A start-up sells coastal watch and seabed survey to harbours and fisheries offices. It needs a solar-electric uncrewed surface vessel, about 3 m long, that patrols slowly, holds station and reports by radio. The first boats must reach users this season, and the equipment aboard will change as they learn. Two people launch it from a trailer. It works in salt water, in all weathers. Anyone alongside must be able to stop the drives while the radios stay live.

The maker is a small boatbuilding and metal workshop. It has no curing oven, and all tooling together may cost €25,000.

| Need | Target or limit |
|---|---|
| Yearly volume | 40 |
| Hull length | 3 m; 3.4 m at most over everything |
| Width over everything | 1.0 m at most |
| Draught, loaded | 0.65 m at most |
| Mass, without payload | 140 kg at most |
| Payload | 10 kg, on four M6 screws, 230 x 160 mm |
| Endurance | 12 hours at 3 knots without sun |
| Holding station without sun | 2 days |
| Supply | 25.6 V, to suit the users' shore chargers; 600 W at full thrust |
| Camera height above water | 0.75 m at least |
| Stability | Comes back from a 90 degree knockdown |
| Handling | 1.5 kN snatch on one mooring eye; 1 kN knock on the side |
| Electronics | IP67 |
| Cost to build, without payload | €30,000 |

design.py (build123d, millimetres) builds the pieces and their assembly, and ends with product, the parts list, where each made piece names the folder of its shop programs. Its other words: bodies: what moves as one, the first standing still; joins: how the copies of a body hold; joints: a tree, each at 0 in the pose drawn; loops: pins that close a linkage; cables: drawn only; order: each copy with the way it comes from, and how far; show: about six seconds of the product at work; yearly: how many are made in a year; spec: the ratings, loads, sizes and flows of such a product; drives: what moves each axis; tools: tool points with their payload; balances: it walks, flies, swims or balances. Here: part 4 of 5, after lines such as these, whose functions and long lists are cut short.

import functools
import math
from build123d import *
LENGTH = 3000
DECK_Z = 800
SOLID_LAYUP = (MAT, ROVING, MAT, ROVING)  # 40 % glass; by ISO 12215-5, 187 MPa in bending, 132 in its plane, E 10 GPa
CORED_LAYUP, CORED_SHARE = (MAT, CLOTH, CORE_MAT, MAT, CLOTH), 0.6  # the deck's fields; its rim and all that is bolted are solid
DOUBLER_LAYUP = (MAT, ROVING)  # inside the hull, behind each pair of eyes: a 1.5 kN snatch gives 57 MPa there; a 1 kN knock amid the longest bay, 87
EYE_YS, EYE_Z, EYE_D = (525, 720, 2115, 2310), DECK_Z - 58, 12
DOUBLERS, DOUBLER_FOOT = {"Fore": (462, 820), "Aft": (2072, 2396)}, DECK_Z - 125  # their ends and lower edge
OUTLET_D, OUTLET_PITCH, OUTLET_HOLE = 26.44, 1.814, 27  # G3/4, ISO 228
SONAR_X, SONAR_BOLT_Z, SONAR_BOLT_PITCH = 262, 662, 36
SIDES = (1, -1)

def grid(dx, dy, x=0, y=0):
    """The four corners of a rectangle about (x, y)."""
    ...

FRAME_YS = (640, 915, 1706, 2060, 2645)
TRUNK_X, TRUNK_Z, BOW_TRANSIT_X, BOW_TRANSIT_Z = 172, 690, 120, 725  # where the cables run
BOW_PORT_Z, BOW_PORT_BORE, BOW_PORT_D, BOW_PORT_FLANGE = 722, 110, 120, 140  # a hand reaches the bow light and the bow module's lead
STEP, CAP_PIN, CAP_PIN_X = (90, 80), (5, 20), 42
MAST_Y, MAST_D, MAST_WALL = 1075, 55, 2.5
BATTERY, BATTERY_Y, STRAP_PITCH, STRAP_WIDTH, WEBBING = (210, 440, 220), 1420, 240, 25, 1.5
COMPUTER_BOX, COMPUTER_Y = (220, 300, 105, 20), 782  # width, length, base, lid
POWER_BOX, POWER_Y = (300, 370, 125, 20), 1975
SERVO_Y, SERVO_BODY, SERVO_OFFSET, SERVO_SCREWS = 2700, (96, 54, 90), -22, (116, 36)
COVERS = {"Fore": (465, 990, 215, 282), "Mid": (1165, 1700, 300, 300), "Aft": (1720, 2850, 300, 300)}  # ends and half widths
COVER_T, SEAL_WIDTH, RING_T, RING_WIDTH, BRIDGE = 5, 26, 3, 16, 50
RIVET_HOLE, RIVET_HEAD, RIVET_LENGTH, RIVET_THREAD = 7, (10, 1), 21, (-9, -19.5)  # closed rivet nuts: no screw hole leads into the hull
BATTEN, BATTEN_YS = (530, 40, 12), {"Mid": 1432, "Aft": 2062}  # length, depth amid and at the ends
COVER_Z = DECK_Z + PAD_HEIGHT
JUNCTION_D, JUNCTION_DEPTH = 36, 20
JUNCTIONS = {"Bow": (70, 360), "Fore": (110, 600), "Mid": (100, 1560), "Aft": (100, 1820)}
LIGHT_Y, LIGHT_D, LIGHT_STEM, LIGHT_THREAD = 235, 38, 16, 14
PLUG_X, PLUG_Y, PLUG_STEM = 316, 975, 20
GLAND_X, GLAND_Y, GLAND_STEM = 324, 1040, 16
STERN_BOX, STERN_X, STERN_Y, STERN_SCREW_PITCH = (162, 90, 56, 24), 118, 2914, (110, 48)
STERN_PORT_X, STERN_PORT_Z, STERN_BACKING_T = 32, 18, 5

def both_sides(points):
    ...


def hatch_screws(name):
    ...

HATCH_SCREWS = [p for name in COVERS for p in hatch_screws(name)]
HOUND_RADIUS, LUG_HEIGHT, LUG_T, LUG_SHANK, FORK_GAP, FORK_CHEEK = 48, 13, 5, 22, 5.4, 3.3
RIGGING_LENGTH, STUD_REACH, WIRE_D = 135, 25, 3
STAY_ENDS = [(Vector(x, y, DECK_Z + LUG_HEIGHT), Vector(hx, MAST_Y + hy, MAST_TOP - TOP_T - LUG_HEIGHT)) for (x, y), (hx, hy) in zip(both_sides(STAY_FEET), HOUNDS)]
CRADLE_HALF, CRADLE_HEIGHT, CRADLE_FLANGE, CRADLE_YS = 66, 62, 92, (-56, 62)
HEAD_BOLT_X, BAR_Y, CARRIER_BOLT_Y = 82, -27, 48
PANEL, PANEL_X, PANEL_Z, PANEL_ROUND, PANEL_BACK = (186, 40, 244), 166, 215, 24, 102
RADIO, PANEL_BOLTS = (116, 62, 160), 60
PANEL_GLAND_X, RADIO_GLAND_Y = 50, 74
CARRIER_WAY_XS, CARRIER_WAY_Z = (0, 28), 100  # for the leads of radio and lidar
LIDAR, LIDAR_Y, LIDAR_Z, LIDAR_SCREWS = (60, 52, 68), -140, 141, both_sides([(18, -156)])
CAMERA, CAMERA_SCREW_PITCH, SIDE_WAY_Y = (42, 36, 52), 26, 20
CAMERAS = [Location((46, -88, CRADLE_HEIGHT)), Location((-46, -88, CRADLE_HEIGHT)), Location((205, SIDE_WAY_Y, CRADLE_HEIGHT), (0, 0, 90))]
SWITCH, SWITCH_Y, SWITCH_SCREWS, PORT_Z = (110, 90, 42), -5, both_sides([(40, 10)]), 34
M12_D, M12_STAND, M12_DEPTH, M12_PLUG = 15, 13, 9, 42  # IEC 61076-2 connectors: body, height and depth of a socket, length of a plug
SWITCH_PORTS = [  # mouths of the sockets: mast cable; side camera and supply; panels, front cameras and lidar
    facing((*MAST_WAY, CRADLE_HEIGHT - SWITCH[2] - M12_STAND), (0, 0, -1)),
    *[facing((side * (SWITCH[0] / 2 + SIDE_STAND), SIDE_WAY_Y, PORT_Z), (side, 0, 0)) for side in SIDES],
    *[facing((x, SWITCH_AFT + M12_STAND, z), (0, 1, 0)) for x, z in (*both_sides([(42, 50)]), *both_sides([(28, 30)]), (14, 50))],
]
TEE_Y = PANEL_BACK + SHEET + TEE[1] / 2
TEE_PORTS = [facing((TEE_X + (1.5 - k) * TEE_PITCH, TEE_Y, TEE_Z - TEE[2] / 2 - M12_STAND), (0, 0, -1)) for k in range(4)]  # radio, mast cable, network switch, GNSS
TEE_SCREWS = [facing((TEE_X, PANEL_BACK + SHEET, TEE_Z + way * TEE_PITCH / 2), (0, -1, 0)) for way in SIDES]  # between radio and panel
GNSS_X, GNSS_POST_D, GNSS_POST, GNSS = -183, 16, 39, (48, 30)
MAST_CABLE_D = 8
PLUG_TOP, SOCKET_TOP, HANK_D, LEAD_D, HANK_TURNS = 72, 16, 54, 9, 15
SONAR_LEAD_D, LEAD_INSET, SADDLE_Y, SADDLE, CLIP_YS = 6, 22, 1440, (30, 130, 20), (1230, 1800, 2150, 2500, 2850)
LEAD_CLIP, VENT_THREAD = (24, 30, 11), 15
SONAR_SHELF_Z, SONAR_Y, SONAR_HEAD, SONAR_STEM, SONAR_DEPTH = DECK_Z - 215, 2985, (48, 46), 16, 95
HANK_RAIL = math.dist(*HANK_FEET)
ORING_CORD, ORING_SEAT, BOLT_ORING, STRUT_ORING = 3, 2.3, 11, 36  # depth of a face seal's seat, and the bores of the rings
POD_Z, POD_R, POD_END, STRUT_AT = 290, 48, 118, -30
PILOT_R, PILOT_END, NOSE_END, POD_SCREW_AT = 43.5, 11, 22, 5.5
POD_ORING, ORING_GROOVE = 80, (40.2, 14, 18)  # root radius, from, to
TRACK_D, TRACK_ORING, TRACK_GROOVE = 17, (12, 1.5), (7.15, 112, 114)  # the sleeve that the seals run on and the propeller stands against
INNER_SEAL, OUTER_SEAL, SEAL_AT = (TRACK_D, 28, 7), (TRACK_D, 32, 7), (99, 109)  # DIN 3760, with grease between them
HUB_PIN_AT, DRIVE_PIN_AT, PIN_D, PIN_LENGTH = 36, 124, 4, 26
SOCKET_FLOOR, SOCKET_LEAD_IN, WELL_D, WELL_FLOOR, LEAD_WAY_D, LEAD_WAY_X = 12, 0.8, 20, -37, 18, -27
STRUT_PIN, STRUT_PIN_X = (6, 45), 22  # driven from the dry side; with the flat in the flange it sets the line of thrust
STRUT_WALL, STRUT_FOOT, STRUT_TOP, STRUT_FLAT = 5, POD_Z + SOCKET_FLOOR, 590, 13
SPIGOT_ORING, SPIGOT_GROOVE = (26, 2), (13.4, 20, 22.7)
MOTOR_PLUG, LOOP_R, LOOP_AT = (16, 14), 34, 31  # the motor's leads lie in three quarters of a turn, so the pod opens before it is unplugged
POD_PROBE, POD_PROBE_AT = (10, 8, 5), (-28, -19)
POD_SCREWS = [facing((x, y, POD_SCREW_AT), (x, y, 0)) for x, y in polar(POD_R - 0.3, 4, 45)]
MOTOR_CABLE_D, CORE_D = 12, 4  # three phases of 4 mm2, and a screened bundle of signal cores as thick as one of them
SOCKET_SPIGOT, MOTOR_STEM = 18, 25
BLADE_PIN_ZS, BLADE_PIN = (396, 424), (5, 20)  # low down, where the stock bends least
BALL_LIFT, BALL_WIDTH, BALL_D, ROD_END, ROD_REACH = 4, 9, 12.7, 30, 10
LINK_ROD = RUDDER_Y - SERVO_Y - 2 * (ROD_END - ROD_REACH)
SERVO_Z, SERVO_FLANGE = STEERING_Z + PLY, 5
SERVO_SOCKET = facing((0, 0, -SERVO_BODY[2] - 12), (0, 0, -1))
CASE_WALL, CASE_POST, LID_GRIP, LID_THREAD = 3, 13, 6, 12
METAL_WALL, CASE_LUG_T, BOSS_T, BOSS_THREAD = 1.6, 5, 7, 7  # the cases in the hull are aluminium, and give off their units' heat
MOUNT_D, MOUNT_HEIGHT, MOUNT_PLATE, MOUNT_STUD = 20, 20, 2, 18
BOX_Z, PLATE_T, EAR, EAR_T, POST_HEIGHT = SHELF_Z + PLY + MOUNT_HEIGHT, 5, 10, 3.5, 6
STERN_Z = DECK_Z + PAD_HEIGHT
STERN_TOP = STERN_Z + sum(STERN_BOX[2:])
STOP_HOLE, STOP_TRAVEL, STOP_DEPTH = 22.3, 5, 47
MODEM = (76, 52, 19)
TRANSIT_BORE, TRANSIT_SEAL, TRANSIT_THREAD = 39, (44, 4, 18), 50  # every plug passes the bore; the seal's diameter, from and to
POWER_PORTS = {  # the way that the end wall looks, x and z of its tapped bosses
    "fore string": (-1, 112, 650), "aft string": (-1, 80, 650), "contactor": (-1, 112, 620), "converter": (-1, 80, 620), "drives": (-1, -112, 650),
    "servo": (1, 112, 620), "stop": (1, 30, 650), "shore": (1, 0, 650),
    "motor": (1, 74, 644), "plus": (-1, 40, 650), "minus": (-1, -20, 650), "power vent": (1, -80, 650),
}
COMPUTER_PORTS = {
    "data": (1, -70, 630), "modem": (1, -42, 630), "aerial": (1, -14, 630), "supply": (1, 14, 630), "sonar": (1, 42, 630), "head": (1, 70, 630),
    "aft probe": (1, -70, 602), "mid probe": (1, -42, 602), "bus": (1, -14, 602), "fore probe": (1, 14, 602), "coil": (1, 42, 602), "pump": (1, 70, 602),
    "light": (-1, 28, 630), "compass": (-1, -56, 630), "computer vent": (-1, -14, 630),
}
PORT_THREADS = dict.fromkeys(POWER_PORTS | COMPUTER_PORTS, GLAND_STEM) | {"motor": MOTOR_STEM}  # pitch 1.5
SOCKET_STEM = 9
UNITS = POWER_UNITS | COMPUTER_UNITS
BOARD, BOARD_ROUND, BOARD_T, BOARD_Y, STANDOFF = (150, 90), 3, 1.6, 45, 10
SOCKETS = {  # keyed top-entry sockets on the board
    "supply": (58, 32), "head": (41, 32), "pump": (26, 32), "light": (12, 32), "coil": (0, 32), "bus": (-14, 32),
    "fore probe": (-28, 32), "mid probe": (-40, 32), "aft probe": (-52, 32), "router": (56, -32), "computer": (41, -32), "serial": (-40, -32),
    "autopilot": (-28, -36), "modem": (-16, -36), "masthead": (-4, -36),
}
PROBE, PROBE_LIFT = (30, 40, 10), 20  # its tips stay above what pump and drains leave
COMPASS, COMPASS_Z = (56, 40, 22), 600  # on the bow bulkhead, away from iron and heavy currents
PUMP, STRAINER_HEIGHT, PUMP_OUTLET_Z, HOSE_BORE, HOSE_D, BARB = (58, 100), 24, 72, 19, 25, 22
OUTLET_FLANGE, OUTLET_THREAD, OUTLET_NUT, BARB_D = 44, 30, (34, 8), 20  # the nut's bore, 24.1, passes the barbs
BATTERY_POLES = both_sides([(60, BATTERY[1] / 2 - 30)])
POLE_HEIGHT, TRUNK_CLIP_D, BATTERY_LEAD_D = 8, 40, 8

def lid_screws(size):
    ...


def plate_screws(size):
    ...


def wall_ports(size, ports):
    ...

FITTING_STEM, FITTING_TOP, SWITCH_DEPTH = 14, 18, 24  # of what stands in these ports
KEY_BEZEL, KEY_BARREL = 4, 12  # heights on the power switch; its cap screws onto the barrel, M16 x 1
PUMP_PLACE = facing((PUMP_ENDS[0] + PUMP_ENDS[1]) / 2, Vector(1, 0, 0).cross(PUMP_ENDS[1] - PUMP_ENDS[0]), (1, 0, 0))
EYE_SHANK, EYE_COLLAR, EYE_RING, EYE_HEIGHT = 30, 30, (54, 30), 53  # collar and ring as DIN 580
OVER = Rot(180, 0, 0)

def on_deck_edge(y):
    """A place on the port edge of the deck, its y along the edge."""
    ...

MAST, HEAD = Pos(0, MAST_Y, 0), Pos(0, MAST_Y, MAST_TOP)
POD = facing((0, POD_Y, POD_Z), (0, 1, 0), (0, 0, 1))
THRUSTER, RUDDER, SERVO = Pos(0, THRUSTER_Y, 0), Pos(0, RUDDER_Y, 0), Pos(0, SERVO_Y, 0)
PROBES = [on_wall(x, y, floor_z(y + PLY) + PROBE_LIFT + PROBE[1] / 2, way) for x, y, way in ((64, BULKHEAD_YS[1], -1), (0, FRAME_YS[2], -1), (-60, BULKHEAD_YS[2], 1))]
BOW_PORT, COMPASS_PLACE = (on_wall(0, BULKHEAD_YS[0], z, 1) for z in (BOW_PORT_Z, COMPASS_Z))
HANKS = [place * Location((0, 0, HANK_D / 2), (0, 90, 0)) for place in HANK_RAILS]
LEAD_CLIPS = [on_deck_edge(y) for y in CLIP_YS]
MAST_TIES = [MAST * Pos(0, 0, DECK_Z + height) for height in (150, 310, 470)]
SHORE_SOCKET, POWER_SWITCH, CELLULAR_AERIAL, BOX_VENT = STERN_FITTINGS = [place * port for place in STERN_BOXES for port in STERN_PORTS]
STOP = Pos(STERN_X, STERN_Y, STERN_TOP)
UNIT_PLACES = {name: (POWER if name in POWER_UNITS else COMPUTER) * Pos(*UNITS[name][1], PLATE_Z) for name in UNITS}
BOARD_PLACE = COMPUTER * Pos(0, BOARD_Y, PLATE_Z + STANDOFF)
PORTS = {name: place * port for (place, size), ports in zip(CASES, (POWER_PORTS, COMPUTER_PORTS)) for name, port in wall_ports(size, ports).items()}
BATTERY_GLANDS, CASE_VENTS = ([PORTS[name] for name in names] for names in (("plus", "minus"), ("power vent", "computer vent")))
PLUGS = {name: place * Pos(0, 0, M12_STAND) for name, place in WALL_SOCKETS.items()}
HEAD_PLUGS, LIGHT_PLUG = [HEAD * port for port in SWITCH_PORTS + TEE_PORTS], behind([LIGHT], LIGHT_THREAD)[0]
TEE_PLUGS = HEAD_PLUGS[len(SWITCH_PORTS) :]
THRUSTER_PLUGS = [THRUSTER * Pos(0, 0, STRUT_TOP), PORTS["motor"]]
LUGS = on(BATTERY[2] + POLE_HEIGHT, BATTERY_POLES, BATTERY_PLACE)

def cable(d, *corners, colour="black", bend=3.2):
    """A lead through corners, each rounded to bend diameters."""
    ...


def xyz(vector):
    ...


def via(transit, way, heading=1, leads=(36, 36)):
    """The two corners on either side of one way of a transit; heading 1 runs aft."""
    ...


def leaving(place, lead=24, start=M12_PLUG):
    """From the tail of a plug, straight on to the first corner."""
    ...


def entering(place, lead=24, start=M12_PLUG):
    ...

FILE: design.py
def terminal(name, k):
    size, _, terminals = UNITS[name]
    return (UNIT_PLACES[name] * Pos(*terminals[k], size[2] + POST_HEIGHT)).position


def socket(name):
    return (BOARD_PLACE * Pos(*SOCKETS[name], BOARD_T)).position


def rise(point, z):
    """From a terminal straight up, or down, to z."""
    return [Vector(point), Vector(tuple(point)[0], tuple(point)[1], z)]


def drop(point, z):
    return rise(point, z)[::-1]


def jumper(d, start, end, z, colour="black"):
    return cable(d, *rise(start, z), *drop(end, z), colour=colour)


def to_wall(d, start, port, *corners, colour="black"):
    """Inside a case: from a terminal up to its tier, over corners, and into the back of a wall socket."""
    z = PORTS[port].position.Z + TIERS.get(port, 0)
    return cable(d, *rise(start, z), *[(x, y, z) for x, y in corners], *entering(PORTS[port] * OVER, 3.4 * d, SOCKET_STEM), colour=colour)


def junction(name):
    return Vector(*JUNCTIONS[name], (DECK_Z if name == "Bow" else COVER_Z + COVER_T) - JUNCTION_DEPTH)


def trunk(transit, way):
    """The end of the straight run along the foam, beside the battery."""
    return via(transit, way)[1] + Vector(0, 470, 0)


def aloft(*points):
    return [(HEAD * Pos(*p)).position for p in points]


def carrier_lead(k, points, *beyond):
    """From radio or lidar through the panel carrier, and down behind it."""
    return cable(5, *aloft(*points, (CARRIER_WAY_XS[k], PANEL_BACK + 23, CARRIER_WAY_Z)), *beyond)


def panel_lead(side, plug):
    """Down from a panel's gland, and round the leads of the masthead junction to the network switch."""
    (gland,), (corner, end) = aloft((side * (PANEL_X - PANEL_GLAND_X), PANEL_BACK - PANEL[1] / 2, PANEL_Z - PANEL[2] / 2 - 12)), entering(plug, 38)
    return cable(5, *rise(gland, corner.Z), (gland.X, corner.Y, corner.Z), corner, end)


def to_fitting(place):
    """Under the deck to a stern box, up through its floor, and into the back of what stands in its wall."""
    corner, end = entering(place * OVER, STERN_BOX[1] / 2 - FITTING_STEM, FITTING_STEM)
    return [(1.1 * corner.X, FRAME_YS[4], STERN_RUN_Z - 10), *drop(corner, STERN_RUN_Z - 10), end]


def probe_top(k):
    return (PROBES[k] * Pos(0, PROBE[1] / 2, PROBE[2] / 2)).position


def battery_lead(k, end, colour):
    """A tail that stays on the power box, and comes off at the battery's pole."""
    start, gland = (LUGS[k] * Pos(0, 30, 4.5)).position, BATTERY_GLANDS[k]
    return cable(BATTERY_LEAD_D, start, start + Vector(0, 28, 0), *entering(gland, 66, -26), *drop(end, gland.position.Z), colour=colour)


def motor_cores(a, b):
    """One of the four cores, a and b off their middle: down the strut to the motor's socket, and from its plug round the pod to the windings."""
    down = [(STRUT_TOP - SOCKET_SPIGOT - POD_Z, b, STRUT_AT + a), (LEAD_WAY_X + a, b, STRUT_AT + a), (LEAD_WAY_X + a, b, NOSE_END - 14)]
    r, half = LOOP_R + a, MOTOR_PLUG[0] / 2
    loop = [(x, y, LOOP_AT + b) for x, y in ((LEAD_WAY_X - a, half), (LEAD_WAY_X - a, r), (r, r), (r, -r), (half, -r))]
    return [cable(CORE_D, *[(POD * Pos(*p)).position for p in points], bend=bend) for points, bend in ((down, 3.2), (loop, (r - half - 0.5) / CORE_D))]


def mast_cable(side):
    beside, plug = side * (MAST_D / 2 + MAST_CABLE_D / 2 + 0.5), Vector(side * PLUG_X, PLUG_Y, DECK_Z + PLUG_TOP)
    sweep = [(side * x, MAST_Y + y, DECK_Z + z) for x, y, z in ((250, -92, 112), (165, -62, 22), (92, -28, 30))]
    top = aloft((beside, 0, -140), (side * 29, side * 29, -102)) + (entering(HEAD_PLUGS[0], 18) if side < 0 else entering(TEE_PLUGS[1], 90))
    return cable(MAST_CABLE_D, *rise(plug, plug.Z + 40), *sweep, (beside, MAST_Y, DECK_Z + 105), *top, bend=4)


LEAD_SAG = ((0.17, -4, 4), (0.32, 4.5, -5), (0.47, 4.5, -13), (0.62, 4.5, -5), (0.77, -4, 4))  # share of the span, outboard of the rim, above the deck


def sonar_lead():
    lying = SONAR_LEAD_D / 2 + 0.4
    holds, edge = sorted((SADDLE_Y, *CLIP_YS)), []
    for y, beyond in zip(holds, [*holds[1:], 0]):
        reach = (SADDLE if y == SADDLE_Y else LEAD_CLIP)[1] / 2 + 8
        edge += [(on_deck_edge(y) * Pos(0, way * reach, lying)).position for way in (-1, 1)]
        if y >= SADDLE_Y and beyond:  # it sags over the rim
            edge += [(on_deck_edge(y + reach + (beyond - y - reach) * share) * Pos(LEAD_INSET + out, 0, z)).position for share, out, z in LEAD_SAG]
    outside = [(GLAND_X, GLAND_Y, DECK_Z + 48), (GLAND_X + 30, GLAND_Y + 45, DECK_Z + 48), edge[0] - Vector(8, 80, 0), *edge]
    astern = [(SONAR_X + 50, LENGTH + 14, DECK_Z + lying), (SONAR_X + 20, LENGTH + 14, 720), *drop((SONAR_X, SONAR_Y, SONAR_SHELF_Z + SONAR_HEAD[1]), 670)]
    return cable(SONAR_LEAD_D, *leaving(PLUGS["sonar"], 46), (GLAND_X, GLAND_Y, 700), *outside, *astern)


BLOCK, LIVE, DRIVE = ([terminal(name, k) for k in range(6)] for name in ("Distribution block", "Live fuses", "Drive fuses"))
CAMERA_LEAD_X, CAMERA_LEAD_Z, STERN_RUN_Z = 54, 15, 765
TIERS = {"fore string": -6, "shore": -18, "supply": 6, "light": 12, "bus": -6, "modem": -18, "sonar": -12, "aerial": 22, "compass": -8}  # leads that cross others run above or below their sockets

# Rails; a cable has all the cores of its circuit, but the battery's tails (16 mm2) and the 6 mm links (10 mm2) are single
#   Always live: battery, 60 A main fuse, live fuse block with its own negative link. It fuses the two solar regulators and the
#     shore socket (15 A each), and the loop through the power switch, which a key works, and the main relay's coil (2 A).
#   Solar: bow and fore modules in series (41 V, 1.3 A), mid and aft modules in series (39 V, 4.6 A), a tracking regulator for each string.
#     Their leads plug into the modules' junction boxes. The battery charges while the boat is off, and the sun drives nothing.
#   25.6 V, 60 A: the main relay is closed only while the power switch feeds its coil. Behind it the distribution block feeds
#     the converter (10 A fuse) and the contactor. Contactor and negative bus feed the drive fuse block, which gives both poles
#     to the motor controller (40 A fuse, 29 A peak) and the rudder servo (5 A fuse).
#   12 V, 10 A: converter to the interface board, which fuses and switches computer and sonar (2 A), router (0.5 A), head (3 A), bilge pump (2 A),
#     bow light (0.2 A) and contactor coil (0.3 A). A third core brings it the battery's voltage.
#   12 V, always on: three outlets of the board have a fuse and no switch. They feed the autopilot with the inertial unit (0.2 A),
#     the satellite modem (0.2 A), and GNSS and identification radio at the masthead (0.5 A).
# Energy: 2,560 Wh in the battery, and about 900 Wh a day from the sun.
#   Always on, 20 W: the three outlets 10, main relay, converter and board 4, contactor 4, light 2. Holding station at one knot takes 6 W more.
#   That is 624 Wh a day, or 3.3 days without sun on four fifths of the battery; the boat steers, is identified and can be recalled throughout.
#   Watch, 58 W: computer, sonar, router and the rest of the head. The sun pays for 4.7 h a day; the autopilot has the board switch them
#   by its plan, the battery's voltage, a ship's signal or a call by satellite. Three knots take 120 W more, 198 W in all.
# Drives
#   Thruster: three phases, Hall sensors and the pod's leak probe, from the motor controller to the plug on the strut. Rudder servo: own driver and encoder.
#   Both take the autopilot's orders from the board over RS-485, which loops on from the motor controller through the servo's wall socket.
# Stop: the board's watchdog switch, the contactor's coil and the stop button's contacts lie in series, so the button drops both drives.
#   The autopilot lets the watchdog fall on a remote stop or a capsize. The power switch has the other two cores of the button's cable.
# Sensors: the bays' leak probes to the board, which tells the autopilot and runs the pump on for a minute after they dry; inertial unit and
#   satellite modem to the autopilot; sonar to the computer, whose 12 V loops on to it; cellular aerial by coaxial cable to the router; lidar, cameras and panel aerials
#   to the network switch, which has its data by the starboard mast cable. The port one ends at the masthead junction: two switched pairs
#   for the network switch, and the always-on pair and the autopilot's CAN bus for GNSS and radio.
POWER_BOX_LEADS = [
    battery_lead(0, terminal("Main fuse", 0), "red"),
    battery_lead(1, BLOCK[1], "black"),
    jumper(6, terminal("Main fuse", 1), terminal("Main relay", 0), 618, "red"),
    jumper(6, terminal("Main fuse", 2), LIVE[0], 609, "red"),
    jumper(6, BLOCK[0], LIVE[5], 606),
    jumper(5, LIVE[2], terminal("Fore solar regulator", 1), 620),
    jumper(5, LIVE[4], terminal("Aft solar regulator", 1), 628),
    jumper(4, LIVE[1], terminal("Main relay", 3), 612),
    jumper(6, terminal("Main relay", 1), BLOCK[3], 630, "red"),
    jumper(5, BLOCK[2], terminal("Converter", 0), 610),
    jumper(6, BLOCK[4], terminal("Contactor", 0), 630, "red"),
    cable(6, *rise(terminal("Contactor", 1), 630), *drop(DRIVE[2], 630), colour="red"),
    jumper(6, BLOCK[5], DRIVE[1], 610),
    jumper(6, DRIVE[4], terminal("Motor controller", 0), 606, "red"),
    jumper(6, DRIVE[3], terminal("Motor controller", 1), 630),
    to_wall(4, terminal("Fore solar regulator", 0), "fore string", (100, 1890)),
    to_wall(4, terminal("Aft solar regulator", 0), "aft string", (90, 1930)),
    to_wall(5, terminal("Converter", 1), "converter"),
    to_wall(3, terminal("Contactor", 2), "contactor", (112, 1970)),
    to_wall(3, terminal("Motor controller", 3), "drives", (-120, 2090)),
    to_wall(4, DRIVE[5], "servo"),
    to_wall(3, terminal("Motor controller", 4), "servo", colour="grey"),
    to_wall(3, terminal("Contactor", 3), "stop"),
    to_wall(3, terminal("Main relay", 2), "stop"),
    to_wall(5, LIVE[3], "shore", (24, 1960)),
    cable(MOTOR_CABLE_D, *rise(terminal("Motor controller", 2), POWER_PORTS["motor"][2]), (PORTS["motor"] * Pos(0, 0, -SOCKET_STEM)).position),
]
COMPUTER_BOX_LEADS = [
    *[to_wall(5, socket(name), name) for name in ("supply", "head", "pump")],
    *[to_wall(3, socket(name), name) for name in ("coil", "light", "bus", "fore probe", "mid probe", "aft probe")],
    *[to_wall(3, socket(name), port) for name, port in (("modem", "modem"), ("masthead", "head"))],
    *[to_wall(3, terminal("Autopilot", k), port, colour="grey") for k, port in ((2, "modem"), (3, "head"), (4, "compass"))],
    *[to_wall(4, terminal(*start), port, colour="grey") for *start, port in (("Computer", 3, "sonar"), ("Router", 1, "aerial"), ("Router", 3, "data"))],
    jumper(3, socket("autopilot"), terminal("Autopilot", 0), 593),
    jumper(5, socket("computer"), terminal("Computer", 0), 616),
    to_wall(3, terminal("Computer", 0), "sonar"),
    jumper(5, socket("router"), terminal("Router", 0), 608),
    jumper(4, socket("serial"), terminal("Autopilot", 1), 599, "grey"),
    jumper(4, terminal("Autopilot", 5), terminal("Computer", 2), 614, "grey"),
    jumper(4, terminal("Computer", 1), terminal("Router", 2), 640, "grey"),
]
POWER_CABLES = [
    cable(5, *rise(junction("Bow"), BOW_TRANSIT_Z), *via("bow", 4), *drop(junction("Fore") - Vector(8, 0, 0), BOW_TRANSIT_Z)),
    cable(6, *rise(junction("Fore") + Vector(8, 0, 0), 735), *via("fore port", 2), trunk("fore port", 2), *entering(PLUGS["fore string"])),
    jumper(5, junction("Mid"), junction("Aft") - Vector(0, 8, 0), 730),
    cable(6, *rise(junction("Aft") + Vector(0, 8, 0), 716), entering(PLUGS["aft string"])[0] + Vector(0, 0, 66), *entering(PLUGS["aft string"])),
    cable(7, *leaving(PLUGS["supply"], 18), *via("fore port", 0), trunk("fore port", 0), *entering(PLUGS["converter"])),
    cable(4, *leaving(PLUGS["coil"]), *via("fore port", 5), trunk("fore port", 5), *entering(PLUGS["contactor"])),
    cable(5, *leaving(PLUGS["pump"]), *via("fore port", 6), trunk("fore port", 6), (140, 1690, 570), *drop((PUMP_PLACE * Pos(0, 0, PUMP[1])).position, 570)),
    cable(4, *leaving(PLUGS["light"]), *via("bow", 5, -1), *entering(LIGHT_PLUG, 30)),
    cable(MAST_CABLE_D, *leaving(PLUGS["head"], 34), *drop((PLUG_X, PLUG_Y, DECK_Z - 22), 700)),
    cable(6, *leaving(PLUGS["stop"], 40), *via("aft port", 2), (150, 2600, STERN_RUN_Z), (130, 2860, STERN_RUN_Z), *drop(STOP.position - Vector(0, 0, STOP_DEPTH), STERN_RUN_Z)),
    cable(3, *rise(STOP.position + Vector(-8, 12, -STOP_DEPTH), STERN_Z + STERN_PORT_Z), *entering(POWER_SWITCH * OVER, 20, SWITCH_DEPTH)),
    cable(7, *leaving(PLUGS["shore"], 60), *via("aft port", 3), *to_fitting(SHORE_SOCKET)),
    cable(6, *leaving(PLUGS["servo"]), *via("aft port", 6), (70, 2600, 625), (60, 2670, 615), (45, SERVO_Y, 595), *drop((SERVO * Pos(0, 0, SERVO_Z) * SERVO_SOCKET).position, 595)),
    cable(MOTOR_CABLE_D, *leaving(THRUSTER_PLUGS[1], 24, PLUG_TOP), *via("aft port", 0, leads=(40, 46)), *entering(THRUSTER_PLUGS[0], 46, PLUG_TOP)),
    *[core for a, b in grid(CORE_D + 0.2, CORE_D + 0.2) for core in motor_cores(a, b)],
]
SIGNAL_CABLES = [
    cable(5, *leaving(PLUGS["bus"]), *via("fore starboard", 1), trunk("fore starboard", 1), *entering(PLUGS["drives"]), colour="grey"),
    cable(3, *leaving(PLUGS["fore probe"]), *drop(probe_top(0), 520), colour="grey"),
    cable(3, *leaving(PLUGS["mid probe"]), *via("fore starboard", 6), trunk("fore starboard", 6), (-140, 1680, 640), *drop(probe_top(1), 560), colour="grey"),
    cable(3, *leaving(PLUGS["aft probe"]), *via("fore starboard", 5), *via("aft starboard", 5), *drop(probe_top(2), 600), colour="grey"),
    cable(2, *[(POD * Pos(POD_PROBE_AT[0], y, NOSE_END + z)).position for y, z in ((POD_PROBE_AT[1], POD_PROBE[2]), (POD_PROBE_AT[1], 12), (-MOTOR_PLUG[0] / 2, 12))], colour="grey"),
    cable(5, *leaving(PLUGS["modem"], 46), *via("fore starboard", 3), *via("aft starboard", 3), (-150, 2600, STERN_RUN_Z), *drop((-STERN_X, STERN_Y, STERN_TOP - CASE_WALL - MODEM[2]), STERN_RUN_Z), colour="grey"),
    cable(5, *leaving(PLUGS["aerial"], 46), *via("fore starboard", 2), *via("aft starboard", 2), *to_fitting(CELLULAR_AERIAL)),
    cable(MAST_CABLE_D, *leaving(PLUGS["data"], 34), *drop((-PLUG_X, PLUG_Y, DECK_Z - 22), 700)),
    cable(4, *leaving(PLUGS["compass"]), *entering(COMPASS_PLACE, start=COMPASS[2]), colour="grey"),
    sonar_lead(),
]
HEAD_CABLES = [
    *[cable(MAST_CABLE_D, (hank * Pos(-HANK_D / 2 + LEAD_D / 2, 0, HANK_TURNS * LEAD_D / 2)).position, (side * (PLUG_X + 8), PLUG_Y - 50, DECK_Z + 30), (side * PLUG_X, PLUG_Y - 13, DECK_Z + 15)) for side, hank in zip(SIDES, HANKS)],
    *[mast_cable(side) for side in SIDES],
    cable(4, *aloft((CAMERAS[2].position.X - CAMERA[1] / 2, SIDE_WAY_Y, PORT_Z)), leaving(HEAD_PLUGS[1])[0]),
    cable(5, *aloft((GNSS_X - 17, BAR_Y - 17, 158), (GNSS_X - 48, BAR_Y - 38, 150), (GNSS_X - 56, BAR_Y - 38, 66), (-170, -10, 16)), *entering(TEE_PLUGS[3], 64), bend=6),
    cable(5, *leaving(TEE_PLUGS[2], 46), entering(HEAD_PLUGS[2])[0] + Vector(0, 50, 0), *entering(HEAD_PLUGS[2])),
    *[panel_lead(side, plug) for side, plug in zip(SIDES, HEAD_PLUGS[3:])],
    carrier_lead(0, rise((0, RADIO_GLAND_Y, PANEL_Z - RADIO[2] / 2 - 12), CARRIER_WAY_Z), *aloft((4, TEE_Y + 4, CRADLE_HEIGHT)), *entering(TEE_PLUGS[0], 18)),
    carrier_lead(1, [(0, LIDAR_Y + LIDAR[1] / 2, 160), (0, -85, 160), (CARRIER_WAY_XS[1], 40, CARRIER_WAY_Z)], *entering(HEAD_PLUGS[7], 30)),
    *[cable(4, *aloft(*[(side * CAMERA_LEAD_X, y, CAMERA_LEAD_Z) for y in (CAMERAS[0].position.Y + CAMERA[1] / 2, PANEL_BACK + 8)]), *entering(plug, 15)) for side, plug in zip(SIDES, HEAD_PLUGS[5:])],
]


# ---------------------------------------------------------------- product
def made(material, finish, *names, **words):
    return {name: {"folder": name.lower().replace(" ", "_"), "material": material, "finish": finish, **words} for name in names}


def cured(area, layup):
    return round(area * sum(ply[2] for ply in layup))


def standard(size, *names, material="stainless steel 316"):
    return {name: {"bought": size, "material": material, "finish": "stainless steel"} for name in names}


def locked(size, *names):
    return standard(f"{size} with nylon patch", *names)


def bought(name, what, material, finish, grams, *threads, **words):
    return {name: {"bought": what, "material": material, "finish": finish, "grams": grams, **({"threads": list(threads)} if threads else {}), **words}}


def thread(male, d, pitch, start, end):
    start, end = ((0, 0, p) if isinstance(p, (int, float)) else p for p in (start, end))
    return {"male": male, "d": d, "pitch": pitch, "from": xyz(start), "to": xyz(end)}


def tapped(d, pitch, points, z, depth):
    return [thread(False, d, pitch, (x, y, z), (x, y, z + depth)) for x, y in points]


def tapped_at(d, pitch, place, depth):
    return thread(False, d, pitch, place.position, (place * Pos(0, 0, -depth)).position)


def named(piece, count, first=1):
    return [f"{piece}-{k}" for k in range(first, first + count)]


def one(*pieces):
    return [piece if piece[-1].isdigit() else f"{piece}-1" for piece in pieces]


def joined(how, base, *others):
    return [[other, *one(base), how] for other in one(*others)]


def put(pieces, way=None, travel=0, **words):
    pieces = one(pieces) if isinstance(pieces, str) and pieces[0] != "@" else [pieces] if isinstance(pieces, str) else pieces
    return {"put": pieces, **({"from": xyz(way), "travel": travel} if way else {}), **words}


def out_of(place):
    return Plane(place).z_dir


def each(piece, places, travel, first=1):
    """One step for each copy, along its own axis."""
    return [put(name, out_of(place), travel) for name, place in zip(named(piece, len(places), first), places)]


def group(name, *steps):
    return {"group": name, "steps": list(steps)}


UP, DOWN, AFT, FORWARD, PORT = (0, 0, 1), (0, 0, -1), (0, 1, 0), (0, -1, 0), (1, 0, 0)
BULKHEADS = ("Bow bulkhead", "Mast bulkhead", "Aft bulkhead")
FRAMES = ("Bow frame", "Fore frame", "Midship frame", "Aft frame", "Stern frame")
END_CLAMPS = ("Breasthook", "Transom clamp")
DOUBLER_NAMES = [f"{name} {side} doubler" for side in ("port", "starboard") for name in DOUBLERS]
HULL_AREA, DECK_AREA, DOUBLER_AREA = 3.56, 1.22, 0.04  # square metres of laminate
HATCHES = [f"{name} hatch" for name in COVERS]
ALUMINIUM, PLATE, STAINLESS, BRIGHT, CELLS = "aluminium 6061-T6", "aluminium 5052-H32", "stainless steel 316", "aluminium", "#6f8fbd paint"
MOTOR = "frameless brushless motor 85 x 23, bore 51, wound for 24 V, 2.4 N m, 400 W, Hall sensors"
SERVO_UNIT = "rudder servo 24 V 50 W, gearbox 200:1, absolute magnetic encoder, RS-485, keyed 16 mm shaft"
STOP_UNIT = "emergency stop button 22 mm, 40 mm head, twist release, 2 NC, IP67"
KEY_UNIT = "key switch 16 mm, off-on by a quarter turn, key comes out in both, 32 V 3 A, IP67, with sealed screw cap"
LIGHT_UNIT = "all-round LED navigation light 12 V 2 W, IP67, M16 stem with M12 socket"

ROD_END_UNIT = "stainless female rod end M6, bore 6"
MOUNT_UNIT = "rubber buffer mount 20 x 20 M6, two studs 18 mm"
SONAR_UNIT = "transom sonar 200 kHz, 12 V 4 W, Ethernet"
WHIP_UNIT = "whip aerial 820 mm on an M10 base"
PUMP_UNIT = "submersible bilge pump 12 V 24 W, 1,400 l/h, 19 mm outlet, with clip-on strainer"
TRANSIT_UNIT = "multiple cable gland M50 with slit seal, one cable to 12 mm and six to 9 mm, IP68"
PORT_UNIT = "inspection port 110 mm, screw lid with O-ring"
MOTOR_CONNECTOR = "latching connector pair, 3 x 30 A and 7 signal poles, keyed"
POWER_CASE, COMPUTER_CASE = (f"black aluminium enclosure {w} x {l} x {base + lid}, IP67, outside lugs, tapped entries, lid with seal" for w, l, base, lid in (POWER_BOX, COMPUTER_BOX))
STERN_CASE = f"polycarbonate enclosure {STERN_BOX[0]} x {STERN_BOX[1]} x {sum(STERN_BOX[2:])}, IP67, lid with seal"
BACK_INSERTS = [thread(False, 6, 1, (x, 0, z), (x, -12, z)) for x, z in grid(PANEL_BOLTS, PANEL_BOLTS)]
STAY_LENGTHS = [(top - foot).length for foot, top in STAY_ENDS]
FORK_REACH = FORK_GAP / 2 + FORK_CHEEK


def lid_threads(size):
    return tapped(4, 0.7, lid_screws(size), size[2], -LID_THREAD)


def case_threads(size, ports):
    entries = [tapped_at(PORT_THREADS[name], 1.5, place, BOSS_T) for name, place in wall_ports(size, ports).items()]
    return lid_threads(size) + tapped(4, 0.7, plate_screws(size), METAL_WALL, -BOSS_THREAD) + entries


def fork_thread(z):
    return thread(False, 5, 0.8, (0, FORK_GAP / 2, z), (0, FORK_REACH, z))


def stay(name, k):
    what = f"stay of 3 mm wire 1 x 19, {STAY_LENGTHS[k] - RIGGING_LENGTH + STUD_REACH:.0f} long, with swaged fork and M5 stud"
    return bought(name, what, STAINLESS, "stainless steel", 70, thread(True, 5, 0.8, RIGGING_LENGTH - STUD_REACH, RIGGING_LENGTH + 20), fork_thread(STAY_LENGTHS[k]))


PIECES = {
    **made("fabric", "#22397a paint", "Hull", grams=cured(HULL_AREA, SOLID_LAYUP) + cured(len(DOUBLER_NAMES) * DOUBLER_AREA, DOUBLER_LAYUP)),
    **made("fabric", "white paint", "Deck", grams=cured(DECK_AREA * CORED_SHARE, CORED_LAYUP) + cured(DECK_AREA * (1 - CORED_SHARE), SOLID_LAYUP)),
    **made("fabric", "#c9cfae plastic", *DOUBLER_NAMES),  # they cure with the hull, and are weighed with it
    **made("plywood", "birch", *BULKHEADS, *FRAMES, "Stringer", "Sheer clamp", *END_CLAMPS, "Computer shelf", "Payload shelf", "Steering shelf", "Battery tray", "Battery chock", "Mast step", "Step collar", "Keel floor", "Cover batten"),
    **made("plywood", "white paint", *[f"{hatch} cover" for hatch in HATCHES]),
    **made("foam", "black rubber", *[f"{hatch} gasket" for hatch in HATCHES], "Stern gasket"),  # closed-cell EPDM sponge
    **made("rubber EPDM", "black rubber", "Mast gasket", "Eye seal"),
    **made(PLATE, BRIGHT, *[f"{hatch} ring" for hatch in HATCHES], "Keel plate", "Strut backing", "Stern backing", "Power plate", "Computer plate", "Head cradle", "Head plate", "Panel carrier", "Lidar bracket"),
    **made("phenolic laminate", "brown plastic", "Backing disc", "Sonar pad", "Sonar backing"),
    **made("foam", "yellow plastic", "Long foam block", "Short foam block"),  # closed-cell
    **made("cast iron", "dark grey paint", "Keel"),
    **made(ALUMINIUM, BRIGHT, "Mast foot", "Mast", "Mast top", "Mast post", "Post cap", "Cross bar", "Aerial post", "Rotor hub", "Rudder tube", "Tiller", "Stop post"),
    **made(ALUMINIUM, "black anodised aluminium", "Pod case", "Pod nose", "Strut", "Strut flange"),
    **made("aluminium A356", "black paint", "Propeller"),
    **made(STAINLESS, "chrome", "Seal sleeve"),
    **made(STAINLESS, "stainless steel", "Propeller shaft", "Rudder stock", "Sonar bracket"),
    **made("acetal (POM)", "white plastic", "Rudder bush", "Thrust washer"),
    **made("PA12", "black plastic", "Strut fairing", "Rudder blade"),
    **made("PA12", "#8fd070 plastic", "Lead saddle"),
    **made("FR4", "green", "Interface board"),
    **locked("ISO4762 M3x6", "Board screw"),
    **locked("ISO4762 M4x8", "Thread-locked screw"),
    **locked("ISO4762 M4x10", "Sensor screw", "Plate screw"),
    **standard("ISO4762 M4x16", "Lid screw"),
    **locked("ISO4762 M5x12", "Clevis screw"),
    **standard("ISO4762 M5x16", "Head screw"),
    **standard("ISO4762 M5x20", "Cradle screw", "Rail screw"),
    **standard("ISO4762 M5x25", "Sonar screw"),
    **standard("ISO4762 M5x35", "Bar screw"),
    **locked("ISO4762 M5x50", "Aerial screw"),
    **locked("ISO4762 M6x12", "Panel screw", "Anode screw"),
    **locked("ISO4762 M6x25", "Tiller screw", "Link screw"),
    **standard("ISO4762 M6x50", "Stop screw"),
    **locked("ISO7380 M5x16", "Stern box screw"),
    **locked("ISO7380 M5x25", "Hatch screw"),
    **standard("ISO7380 M6x25", "Servo screw"),
    **locked("ISO10642 M4x12", "Pod screw"),
    **locked("ISO4017 M8x12", "Terminal bolt"),
    **locked("ISO4017 M8x30", "Mast bolt", "Thruster bolt"),
    **locked("ISO4017 M10x35", "Keel bolt"),
    **standard("ISO7040 M5", "Head nut", "Sonar nut"),
    **standard("ISO7040 M6", "Stay nut", "Mount nut", "Steering nut"),
    **standard("ISO7040 M8", "Thruster nut"),
    **standard("ISO7040 M10", "Propeller nut"),
    **standard("ISO7040 M12", "Eye nut"),
    **standard("ISO4035 M5", "Rigging nut"),
    **standard("ISO4035 M6", "Link nut"),
    **standard("ISO7089 M5", "Head washer", "Sonar washer", "Rail washer", "Stern box washer"),
    **standard("ISO7089 M8", "Thruster washer"),
    **standard("ISO7089 M10", "Keel washer", "Propeller washer"),
    **standard(f"ROD M6x{LINK_ROD}", "Drag link"),
    **standard("BEARING 6001 2RS", "Fore bearing inner ring", "Fore bearing outer ring", material="bearing steel 100Cr6"),
    **standard("BEARING 6201 2RS", "Aft bearing inner ring", "Aft bearing outer ring", material="bearing steel 100Cr6"),
    **{name: {"bought": f"ORING {bore}x{ORING_CORD}", "material": "rubber NBR"} for name, bore in (("Pod seal", POD_ORING), ("Strut O-ring", STRUT_ORING), ("Bolt O-ring", BOLT_ORING))},
    **{name: {"bought": "ORING {}x{}".format(*size), "material": "rubber NBR"} for name, size in (("Sleeve O-ring", TRACK_ORING), ("Spigot O-ring", SPIGOT_ORING))},
    **{name: {"bought": "large washer ISO7093 M6, 18 x 1.6, stainless A4", "material": STAINLESS, "finish": "stainless steel", "grams": 2.8} for name in ("Stay washer", "Mount washer", "Steering washer")},
    **bought("Rivet nut", "closed-end blind rivet nut M5, flat head with seal, sheet 4-6.5, stainless A4", STAINLESS, "stainless steel", 4, thread(False, 5, 0.8, *RIVET_THREAD), set=True),
    **bought("Cover ferrule", "flanged compression limiter 6 x 9 x 7, flange 15, stainless A4", STAINLESS, "stainless steel", 2.9),
    **bought("Cover pull", "webbing pull strap 18 x 100, adhesive ends", "polyester webbing", "white", 2, flexible=True),
    **bought("Bolt seal", "bonded seal M8, 8.7 x 14 x 1, stainless with nitrile lip", STAINLESS, "stainless steel", 0.6),
    **bought("Shaft pin", f"spring pin ISO8752 {PIN_D} x {PIN_LENGTH}, stainless", "stainless spring steel 301", "stainless steel", 1.7),
    **bought("Blade pin", "spring pin ISO8752 {} x {}, stainless".format(*BLADE_PIN), "stainless spring steel 301", "stainless steel", 2),
    **bought("Cap pin", "spring pin ISO8752 {} x {}, stainless".format(*CAP_PIN), "stainless spring steel 301", "stainless steel", 2),
    **bought("Strut pin", "spring pin ISO8752 {} x {}, stainless".format(*STRUT_PIN), "stainless spring steel 301", "stainless steel", 6.5),
    **bought("Bow foam", "two-part polyurethane resin, poured, foams to 35 kg/m3", "polyurethane resin foam", "yellow plastic", 540),
    **bought("Eye bolt", "long-shank collar eye bolt M12 x 30, stainless A4", STAINLESS, "stainless steel", 172, thread(True, EYE_D, 1.75, -EYE_SHANK, 0)),
    **bought("Motor stator", MOTOR, "laminated silicon steel", "steel", 290.6),
    **bought("Motor windings", MOTOR, "copper, potted", "copper", 173.5),
    **bought("Motor rotor", MOTOR, "steel ring with neodymium magnets", "nickel", 191.2),
    **bought("Bore circlip", "bore circlip DIN 472 32 x 1.2, groove 33.7 x 1.3", "spring steel", "blackened steel", 2.3, flexible=True),
    **bought("Shaft seal", "rotary shaft seal {} x {} x {}, type A, nbr, stainless spring".format(*INNER_SEAL), "rubber NBR", "black rubber", 6),
    **bought("Outer shaft seal", "rotary shaft seal {} x {} x {}, type A, nbr, stainless spring".format(*OUTER_SEAL), "rubber NBR", "black rubber", 8.5),
    **bought("Stock seal", "rotary shaft seal 16 x 30 x 7, type A, nbr, stainless spring", "rubber NBR", "black rubber", 7.5),
    **bought("Anode", "propeller nut anode M10", "zinc", "zinc", 70, thread(False, 10, 1.5, 0, 15)),
    **bought("Button anode", "button anode 48 x 10 for an M6 screw", "zinc", "zinc", 80),
    **bought("Motor socket", MOTOR_CONNECTOR, "PA6-GF30", "black plastic", 6),
    **bought("Motor plug", MOTOR_CONNECTOR, "PA6-GF30", "black plastic", 9),
    **bought("Pod probe", "small leak probe, two electrodes, potted", "ABS", "blue plastic", 1),
    **bought("Strut socket", "circular socket for potting in a 20 mm tube, 3 x 30 A and 7 signal poles, keyed, IP68", "PA6-GF30", "black plastic", 25, thread(True, PLUG_STEM, 1, 4, SOCKET_TOP)),
    **bought("Thruster plug", "circular plug for 12 mm cable, 3 x 30 A and 7 signal poles, keyed, IP68", "PA6-GF30", "black plastic", 40, thread(False, PLUG_STEM, 1, 6, SOCKET_TOP)),
    **bought("Thruster socket", "circular panel socket M25 x 1.5, 3 x 30 A and 7 signal poles, keyed, IP68", "PA6-GF30", "black plastic", 25, thread(True, MOTOR_STEM, 1.5, -SOCKET_STEM, 0), thread(True, PLUG_STEM, 1, 4, SOCKET_TOP)),
    **bought("Wall socket", "circular panel socket M12, keyed, to 16 A, M16 x 1.5 stem with O-ring, IP67", "brass", "nickel", 15, thread(True, GLAND_STEM, 1.5, -SOCKET_STEM, 0), thread(False, 12, 1, M12_STAND, M12_STAND - M12_DEPTH)),
    **bought("Cable plug", "moulded circular cable plug M12, keyed, to 16 A, IP67", "TPU on brass", "black plastic", 13, thread(True, 12, 1, 1 - M12_DEPTH, 0)),
    **bought("Battery gland", f"long-thread cable gland M16 x 1.5 for {BATTERY_LEAD_D} mm cable, nylon, IP68", "PA6", "black plastic", 7, thread(True, GLAND_STEM, 1.5, -11, 0)),
    **bought("Tiller key", "parallel key DIN6885 A 5 x 5 x 16, stainless A4", STAINLESS, "stainless steel", 3),
    **bought("Link spacer", "round spacer M6 x 4, bore 6.4, outside 10, stainless", STAINLESS, "stainless steel", 1.5),
    **bought("Stern box spacer", "thick washer DIN7349 M5, 5.3 x 15 x 2, stainless A4", STAINLESS, "stainless steel", 2.5),
    **bought("Bar spacer", "round spacer M5 x 10, bore 5.3, outside 10, aluminium", ALUMINIUM, BRIGHT, 1.5),
    **bought("Rod end", ROD_END_UNIT, STAINLESS, "stainless steel", 19.6, thread(False, 6, 1, (0, ROD_END, 0), (0, ROD_END - 12, 0))),
    **bought("Rod end ball", ROD_END_UNIT, "stainless steel 420", "chrome", 5.4),
    **bought("Rudder servo", SERVO_UNIT, "aluminium", "black paint", 1150),
    **bought("Rudder servo output", SERVO_UNIT, "stainless steel 304", "stainless steel", 100),
    **bought("Stop sleeve", "rubber tube 14 x 20, 26 long", "rubber CR", "black rubber", 6),
    **bought("Bilge pump", PUMP_UNIT, "ABS", "white plastic", 265),
    **bought("Pump strainer", PUMP_UNIT, "ABS", "blue plastic", 15),
    **bought("Drain valve", "non-return flap valve for a 16 mm hole, bore 12", "PA6", "white plastic", 4),
    **bought("Bow port", PORT_UNIT, "ASA", "white plastic", 55, thread(False, BOW_PORT_BORE, 3, -16, 4)),
    **bought("Bow port lid", PORT_UNIT, "ASA", "white plastic", 75, thread(True, BOW_PORT_BORE, 3, -12, 4)),
    **bought("Skin fitting", "skin fitting G3/4 with non-return valve, barbed tail for 19 mm hose", "PA6", "white plastic", 26, thread(True, OUTLET_D, OUTLET_PITCH, -OUTLET_THREAD, 0)),
    **bought("Skin fitting nut", "lock nut G3/4, nylon", "PA6", "white plastic", 4, thread(False, OUTLET_D, OUTLET_PITCH, 0, OUTLET_NUT[1])),
    **bought("Bilge hose", "bilge hose 19 x 25, EPDM", "rubber EPDM", "grey rubber", 195),
    **bought("Hose clip", "worm-drive hose clip 20 to 32, stainless A4", STAINLESS, "stainless steel", 12),
    **bought("Leak probe", "leak probe, two electrodes, potted", "ABS", "blue plastic", 8),
    **bought("Cable transit", TRANSIT_UNIT, "PA6", "black plastic", 22, thread(True, TRANSIT_THREAD, 1.5, 3, TRANSIT_SEAL[2] - 1)),
    **bought("Transit seal", TRANSIT_UNIT, "rubber EPDM", "black rubber", 16),
    **bought("Transit cap", TRANSIT_UNIT, "PA6", "black plastic", 14, thread(False, TRANSIT_THREAD, 1.5, 6, TRANSIT_SEAL[2])),
    **bought("Cable clip", "cable loop 40 mm on an adhesive foot", "PA6", "white plastic", 6),
    **bought("Battery", "LiFePO4 battery 25.6 V 100 Ah, 2560 Wh, with protection board (BMS) and thermistor, M8 terminals, two handles", "ABS", "#30343a plastic", 21500, *tapped(8, 1.25, BATTERY_POLES, BATTERY[2] + POLE_HEIGHT, -14)),
    **bought("Battery strap", "webbing strap 25 mm with cam buckle", "polyester webbing", "black", 70, flexible=True),
    **bought("Battery lug", "cable lug 16 mm2, M8, tinned", "copper", "tin", 12),
    **bought("Terminal boot", "battery terminal boot for M8 lugs", "rubber EPDM", "black rubber", 5),
    **bought("Mount stud", MOUNT_UNIT, "zinc steel", "zinc steel", 8.6, thread(True, 6, 1, 0, -MOUNT_STUD)),
    **bought("Mount rubber", MOUNT_UNIT, "rubber, 55 shore a", "black rubber", 5.6),
    **bought("Power box", POWER_CASE, "aluminium", "black paint", 1500, *case_threads(POWER_BOX, POWER_PORTS)),
    **bought("Power box lid", POWER_CASE, "aluminium", "black paint", 600),
    **bought("Computer box", COMPUTER_CASE, "aluminium", "black paint", 1030, *case_threads(COMPUTER_BOX, COMPUTER_PORTS)),
    **bought("Computer box lid", COMPUTER_CASE, "aluminium", "black paint", 380),
    **bought("Stern box", STERN_CASE, "PC", "#d4d6dc plastic", 165, *lid_threads(STERN_BOX)),
    **bought("Stop box lid", STERN_CASE, "PC", "#d4d6dc plastic", 89),
    **bought("Modem box lid", STERN_CASE, "PC", "#d4d6dc plastic", 90),
    **bought("Main fuse", "bolt-down fuse 60 A 58 V in a covered holder", "PA6", "black plastic", 70),
    **bought("Main relay", "battery relay 48 V 100 A, normally open, continuous coil 24 V 1.7 W with economiser", "PA6", "red plastic", 150),
    **bought("Power switch", KEY_UNIT, STAINLESS, "blackened steel", 35, thread(True, GLAND_STEM, 1.5, -FITTING_STEM, 0), thread(True, GLAND_STEM, 1, KEY_BEZEL, KEY_BARREL)),
    **bought("Switch cap", KEY_UNIT, "PA6", "black plastic", 2, thread(False, GLAND_STEM, 1, KEY_BEZEL, KEY_BARREL + 2)),
    **bought("Shore socket", "charging socket M16 x 1.5 with sealing cap, 2 poles, keyed, 32 V 16 A, IP68", "PA6", "black plastic", 14, thread(True, GLAND_STEM, 1.5, -FITTING_STEM, 0)),
    **bought("Cellular aerial", "cellular stud aerial M16 x 1.5 with coaxial lead, IP67", "ASA", "light grey plastic", 30, thread(True, GLAND_STEM, 1.5, -FITTING_STEM, 0)),
    **bought("Contactor", "sealed DC contactor 48 V 50 A, normally open, coil 12 V 0.3 A", "PA6", "black plastic", 190),
    **bought("Motor controller", "brushless motor controller 24 V 30 A, Hall and auxiliary inputs, RS-485", "aluminium", "blue paint", 200),
    **bought("Distribution block", "two-pole distribution block 100 A with a 10 A branch fuse", "PA6", "grey plastic", 110),
    **bought("Branch fuse", "fuse block 32 V 100 A with negative bus, for four blade fuses", "PA6", "black plastic", 75),
    **bought("Converter", "DC converter 24 V to 12 V 10 A, potted", "aluminium", BRIGHT, 260),
    **bought("Solar regulator", "MPPT solar charge regulator 75 V 10 A, for 24 V lithium", "aluminium", "blue paint", 380),
    **bought("Computer", "fanless perception computer 12 V 20 W", "aluminium", "black paint", 420),
    **bought("Autopilot", "autopilot controller for boats, 12 V 1.5 W, three serial ports, CAN bus, USB host", "aluminium", "black paint", 90),
    **bought("Router", "cellular router 12 V 5 W", "aluminium", "dark grey paint", 150),
    **bought("Inertial unit", "inertial measurement unit with compass, USB 5 V, IP67", "aluminium", "orange paint", 75),
    **bought("Satellite modem", "satellite modem with patch aerial, 12 V 2 W", "ABS", "black plastic", 70),
    **bought("Standoff", "male-female hexagon standoff M3 x 10 + 4, 5.5 across flats, brass", "brass", "nickel", 2, thread(True, 3, 0.5, 0, 1 - PLATE_T), thread(False, 3, 0.5, STANDOFF, STANDOFF - 6)),
    **bought("Bow solar module", "thin solar module 15 W 11 V, ETFE, cut to shape", "ETFE laminate", CELLS, 300),
    **bought("Fore solar module", "thin solar module 40 W 30 V, ETFE, cut to shape", "ETFE laminate", CELLS, 700),
    **bought("Mid solar module", "thin solar module 55 W 12 V, ETFE", "ETFE laminate", CELLS, 900),
    **bought("Aft solar module", "thin solar module 125 W 27 V, ETFE", "ETFE laminate", CELLS, 1950),
    **bought("Bow light", LIGHT_UNIT, "PA6", "black plastic", 45, thread(True, LIGHT_STEM, 1.5, -LIGHT_THREAD, 0), thread(False, 12, 1, -LIGHT_THREAD, M12_DEPTH - LIGHT_THREAD)),
    **bought("Bow light lens", LIGHT_UNIT, "PC", "clear", 15),
    **bought("Bow light cap", LIGHT_UNIT, "PC", "clear", 5),
    **bought("Deck gland", "split deck gland M16 x 1.5 for 6 mm cable, nylon, IP68", "PA6", "black plastic", 7, thread(True, GLAND_STEM, 1.5, -11, 0)),
    **bought("Cable bush", "barbed rubber cable bush for a 20 mm hole, bore 16", "rubber EPDM", "black rubber", 3),
    **bought("Membrane vent", "membrane vent M16 x 1.5, long thread, IP68", "PA6", "white plastic", 6, thread(True, GLAND_STEM, 1.5, -VENT_THREAD, 0)),
    **bought("Gland nut", "lock nut M16 x 1.5, nylon", "PA6", "black plastic", 1.5, thread(False, GLAND_STEM, 1.5, 0, 5)),
    **bought("Deck socket", "circular deck socket M20 x 1.5, 8 poles, keyed, IP68", STAINLESS, "stainless steel", 55, thread(True, PLUG_STEM, 1.5, -22, 0), thread(True, PLUG_STEM, 1, 4, SOCKET_TOP)),
    **bought("Socket nut", "lock nut M20 x 1.5, stainless", STAINLESS, "stainless steel", 12, thread(False, PLUG_STEM, 1.5, 0, 6)),
    **bought("Deck plug", "circular cable plug, 8 poles, keyed, IP68", STAINLESS, "stainless steel", 70, thread(False, PLUG_STEM, 1, 6, SOCKET_TOP)),
    **bought("Hank rail", f"lashing rail {HANK_RAIL:.0f} mm, two M5 feet", STAINLESS, "stainless steel", 75, *tapped(5, 0.8, both_sides([(HANK_RAIL / 2, 0)]), 0, 8.5)),
    **bought("Cable hank", "spare sensor cable 9 mm, 2 m, wound in a hank", "rubber CR on copper", "black rubber", 200),
    **bought("Lead clip", "adhesive cable saddle for 6 mm", "PA6", "white plastic", 1.5),
    **bought("Mast tie", "cable tie 4.8 x 300, UV black", "PA6", "black plastic", 2, flexible=True),
    **bought("Emergency stop body", STOP_UNIT, "PA6", "black plastic", 14, thread(True, 22, 1.5, -13, -0.5)),
    **bought("Emergency stop knob", STOP_UNIT, "PA6", "red plastic", 14),
    **bought("Emergency stop nut", STOP_UNIT, "PA6", "grey plastic", 4, thread(False, 22, 1.5, -8, -2)),
    **bought("Emergency stop contacts", STOP_UNIT, "PA6", "grey plastic", 28),
    **bought("Sonar transducer", SONAR_UNIT, "PA6", "black plastic", 120, thread(True, SONAR_STEM, 1.5, 0, 16)),
    **bought("Sonar head", SONAR_UNIT, "PA6", "black plastic", 110, thread(False, SONAR_STEM, 1.5, 0, 20)),
    **bought("Stay eye", "rigging eye bolt M6 x 22, pin 5", STAINLESS, "stainless steel", 14, thread(True, 6, 1, -LUG_SHANK, 0)),
    **bought("Rigging screw", "closed rigging screw M5 with fork", STAINLESS, "stainless steel", 70, thread(False, 5, 0.8, RIGGING_LENGTH - 40, RIGGING_LENGTH), fork_thread(0)),
    **stay("Fore stay", 0),
    **stay("Aft stay", 1),
    **bought("Bar plug", "ribbed plug for tube 30 x 30 x 1-2.5", "LDPE", "light grey plastic", 5),
    **bought("Panel aerial", "flat panel aerial with link radio, Ethernet power 6 W, IP67", "ASA", "white plastic", 850, *BACK_INSERTS),
    **bought("Radio", "ship identification and telemetry radio, 12 V 5 W, CAN bus, IP67", "ASA", "white plastic", 620, *BACK_INSERTS, *tapped(10, 1.5, [(0, RADIO_GLAND_Y - PANEL_BACK)], RADIO[2] / 2, -12)),
    **bought("Whip base", WHIP_UNIT, "PA6 on brass", "black plastic", 35, thread(True, 10, 1.5, -10, 0)),
    **bought("Whip", WHIP_UNIT, "glass fibre", "#c8ccd0 plastic", 25),
    **bought("Lidar", "solid-state lidar, forward looking, 12 V 8 W, IP67", "aluminium", "black paint", 330, *tapped(4, 0.7, [(x, y - LIDAR_Y) for x, y in LIDAR_SCREWS], 0, 9)),
    **bought("Camera", "network camera, Ethernet power 2 W, IP67", "aluminium", "black paint", 130, *tapped(4, 0.7, both_sides([(CAMERA_SCREW_PITCH / 2, 0)]), 0, -9)),
    **bought("Network switch", "sealed network switch 12 V with seven powered M12 ports and an M12 supply inlet, IP67", "aluminium", "black paint", 380, *tapped(4, 0.7, SWITCH_SCREWS, CRADLE_HEIGHT, -9), *[tapped_at(12, 1, port, M12_DEPTH) for port in SWITCH_PORTS]),
    **bought("Masthead junction", "passive distributor M12, one 8-pole trunk to three branches, IP67", "PA6", "black plastic", 90, *[tapped_at(4, 0.7, place, 9) for place in TEE_SCREWS], *[tapped_at(12, 1, port, M12_DEPTH) for port in TEE_PORTS]),
    **bought("GNSS aerial", "GNSS receiver with aerial, 12 V 1 W, CAN bus, IP67", "ASA", "black plastic", 75, thread(False, 5, 0.8, 0, 14)),
}


def at_hatch(piece, name):
    """The copies of a piece that stand at the screws of one hatch."""
    return named(piece, len(hatch_screws(name)), HATCH_SCREWS.index(hatch_screws(name)[0]) + 1)


JOINS = [
    *joined("glue", "Hull", *BULKHEADS, *FRAMES, *named("Stringer", 2), "Deck", "Mast step", "Sonar pad", "Bow foam", "Rudder tube", "Sonar backing", "Pump strainer"),
    *joined("glue", "Hull", *DOUBLER_NAMES),  # laid on wet, before the hull has cured
    *[join for k, name in enumerate(DOUBLER_NAMES) for join in joined("glue", name, *named("Backing disc", 2, 2 * k + 1))],  # bedded in thickened epoxy
    *joined("glue", "Deck", *named("Sheer clamp", 2), *END_CLAMPS, *[f"{hatch} ring" for hatch in HATCHES], *named("Stern backing", 2), "Bow solar module", "Lead saddle", *named("Lead clip", len(LEAD_CLIPS))),
    *joined("glue", "Hull", "Keel plate"),  # sheer clamps, breasthook, transom clamp and steering shelf are filleted to the hull too, over a gap
    *joined("glue", "Deck", *named("Stern gasket", 2)),  # self-adhesive
    *joined("glue", "Deck", *BULKHEADS, "Midship frame", "Post cap"),
    *joined("glue", "Mast bulkhead", "Post cap"),  # waxed bolts keep the epoxy out of the cap's threads
    *joined("glue", "Hull", "Skin fitting", "Sonar bracket"),  # screwed, and bedded in elastic sealant that fills their holes too
    *joined("glue", "Deck", *named("Stay eye", 4), *named("Hank rail", 2)),  # likewise screwed and bedded
    *[join for floor in named("Keel floor", 2) for join in joined("glue", floor, "Keel plate", "Battery tray", *named("Stringer", 2))],
    *[[f"Cover batten-{k}", f"{name} hatch cover-1", "glue"] for k, name in enumerate(BATTEN_YS, 1)],
    *joined("glue", "Computer shelf", "Bow frame", "Fore frame"),
    *joined("glue", "Payload shelf", "Midship frame", "Aft frame", "Aft bulkhead"),
    *joined("glue", "Steering shelf", "Stern frame", "Rudder tube"),
    *joined("glue", "Battery tray", *named("Stringer", 2), *named("Battery chock", 2)),
    *joined("glue", "Midship frame", *named("Long foam block", 2), *named("Short foam block", 2), "Leak probe-2"),
    *joined("glue", "Bow bulkhead", "Cable transit-1", "Drain valve-1", "Bow port", "Inertial unit"),
    *joined("glue", "Mast bulkhead", *named("Long foam block", 2), *named("Cable transit", 2, 2), "Drain valve-2", "Leak probe-1"),
    *joined("glue", "Aft bulkhead", *named("Cable transit", 2, 4), "Drain valve-3", "Leak probe-3"),
    *joined("glue", "Aft frame", *named("Short foam block", 2), "Cable clip-6"),
    *joined("glue", "Long foam block-1", *named("Cable clip", 2)),
    *joined("glue", "Long foam block-2", *named("Cable clip", 2, 3)),
    *joined("glue", "Short foam block-2", "Cable clip-5"),
    *[join for name in COVERS for join in joined("stake", f"{name} hatch ring", *at_hatch("Rivet nut", name))],
    *[join for k, name in enumerate(COVERS, 1) for join in joined("glue", f"{name} hatch cover", f"Cover pull-{k}", *at_hatch("Cover ferrule", name))],
    *[[f"{name} solar module-1", f"{name} hatch cover-1", "glue"] for name in COVERS],
    *joined("glue", "Mast step", "Mast post", "Step collar"),
    *joined("press", "Post cap", *named("Cap pin", 2)),
    *joined("weld", "Mast post", "Post cap"),
    *joined("weld", "Mast", "Mast foot", "Mast top"),
    *joined("tie", "Mast", *named("Mast tie", len(MAST_TIES))),
    *[[f"Cable hank-{k}", f"Hank rail-{k}", "linked"] for k in (1, 2)],
    *joined("tie", "Battery", *named("Battery strap", 2)),  # drawn tight by their cam buckles
    *[join for k, wall in enumerate(("Stern backing-1", "Stern backing-2", "Panel carrier")) for join in joined("press", wall, *named("Cable bush", 2, 2 * k + 1))],
    *joined("press", "Battery", *named("Terminal boot", 2)),  # stretched over the poles
    *joined("press", "Cross bar", *named("Bar plug", 2)),
    *joined("glue", "Modem box lid", "Satellite modem"),
    *joined("clamp", "Bilge hose", *named("Hose clip", 2)),
    *joined("press", "Bilge hose", "Bilge pump", "Skin fitting"),
    *joined("snap", "Pod case", "Bore circlip"),
    *joined("weld", "Strut", "Strut flange"),
    *joined("glue", "Strut", "Strut fairing", "Strut socket", "Pod nose"),  # epoxy takes up the spigot's play
    *joined("press", "Strut pin", "Pod nose", "Strut"),
    *joined("glue", "Pod nose", "Motor socket", "Pod probe"),
    *joined("glue", "Pod case", "Motor stator"),
    *joined("press", "Pod case", "Shaft seal", "Outer shaft seal"),
    *joined("glue", "Rotor hub", "Motor rotor"),
    *joined("glue", "Propeller shaft", "Anode"),  # thread locker; this anode guards shaft and propeller, the buttons guard pod and keel
    *joined("press", "Propeller shaft", *named("Shaft pin", 2), "Fore bearing inner ring", "Aft bearing inner ring"),
    *joined("press", "Rudder tube", *named("Rudder bush", 2), *named("Stock seal", 2)),
    *joined("press", "Rudder stock", *named("Blade pin", 2)),
    *joined("glue", "Rudder stock", "Rudder blade"),
    *joined("clamp", "Rudder stock", "Tiller-1"),
    *joined("clamp", "Rudder servo output", "Tiller-2"),
]

THRUSTER_STEPS = group(
    "thruster",
    group("rotor", put("Propeller shaft"), put("Rotor hub", FORWARD, 100), put("Shaft pin-1", UP, 40), put("Motor rotor", FORWARD, 80), put(one("Fore bearing inner ring", "Fore bearing outer ring"), FORWARD, 30)),
    group(
        "strut",
        put("Strut"),
        put("Strut flange", UP, 130),
        put("Strut fairing", DOWN, 210),
        put("Spigot O-ring", DOWN, 30),
        put("Pod nose", DOWN, 60),
        put(one("Strut pin", "Pod seal", "Motor socket", "Pod probe"), AFT, 50),
        put("Motor plug", AFT, 20),
    ),
    group("sleeve", put("Seal sleeve"), put("Sleeve O-ring", AFT, 15)),
    put("Pod case"),
    put(one("Aft bearing inner ring", "Aft bearing outer ring"), FORWARD, 100),
    put("Bore circlip", FORWARD, 100),
    put(one("Motor stator", "Motor windings"), FORWARD, 90),
    put("@rotor", FORWARD, 190),
    put("@sleeve", AFT, 100),
    put("Shaft seal", AFT, 90),
    put("Outer shaft seal", AFT, 90),
    put("@strut", FORWARD, 100),
    *each("Pod screw", [POD * place for place in POD_SCREWS], 20),
    put("Shaft pin-2", UP, 40),
    *[put(name, AFT, 70) for name in ("Propeller", "Propeller washer", "Propeller nut", "Anode")],
    put("Strut socket", UP, 30),
    *[put(name, FORWARD, 20) for name in ("Button anode-3", "Anode screw-3")],
    put(one("Strut O-ring") + named("Bolt O-ring", 4, 3), UP, 130),
)
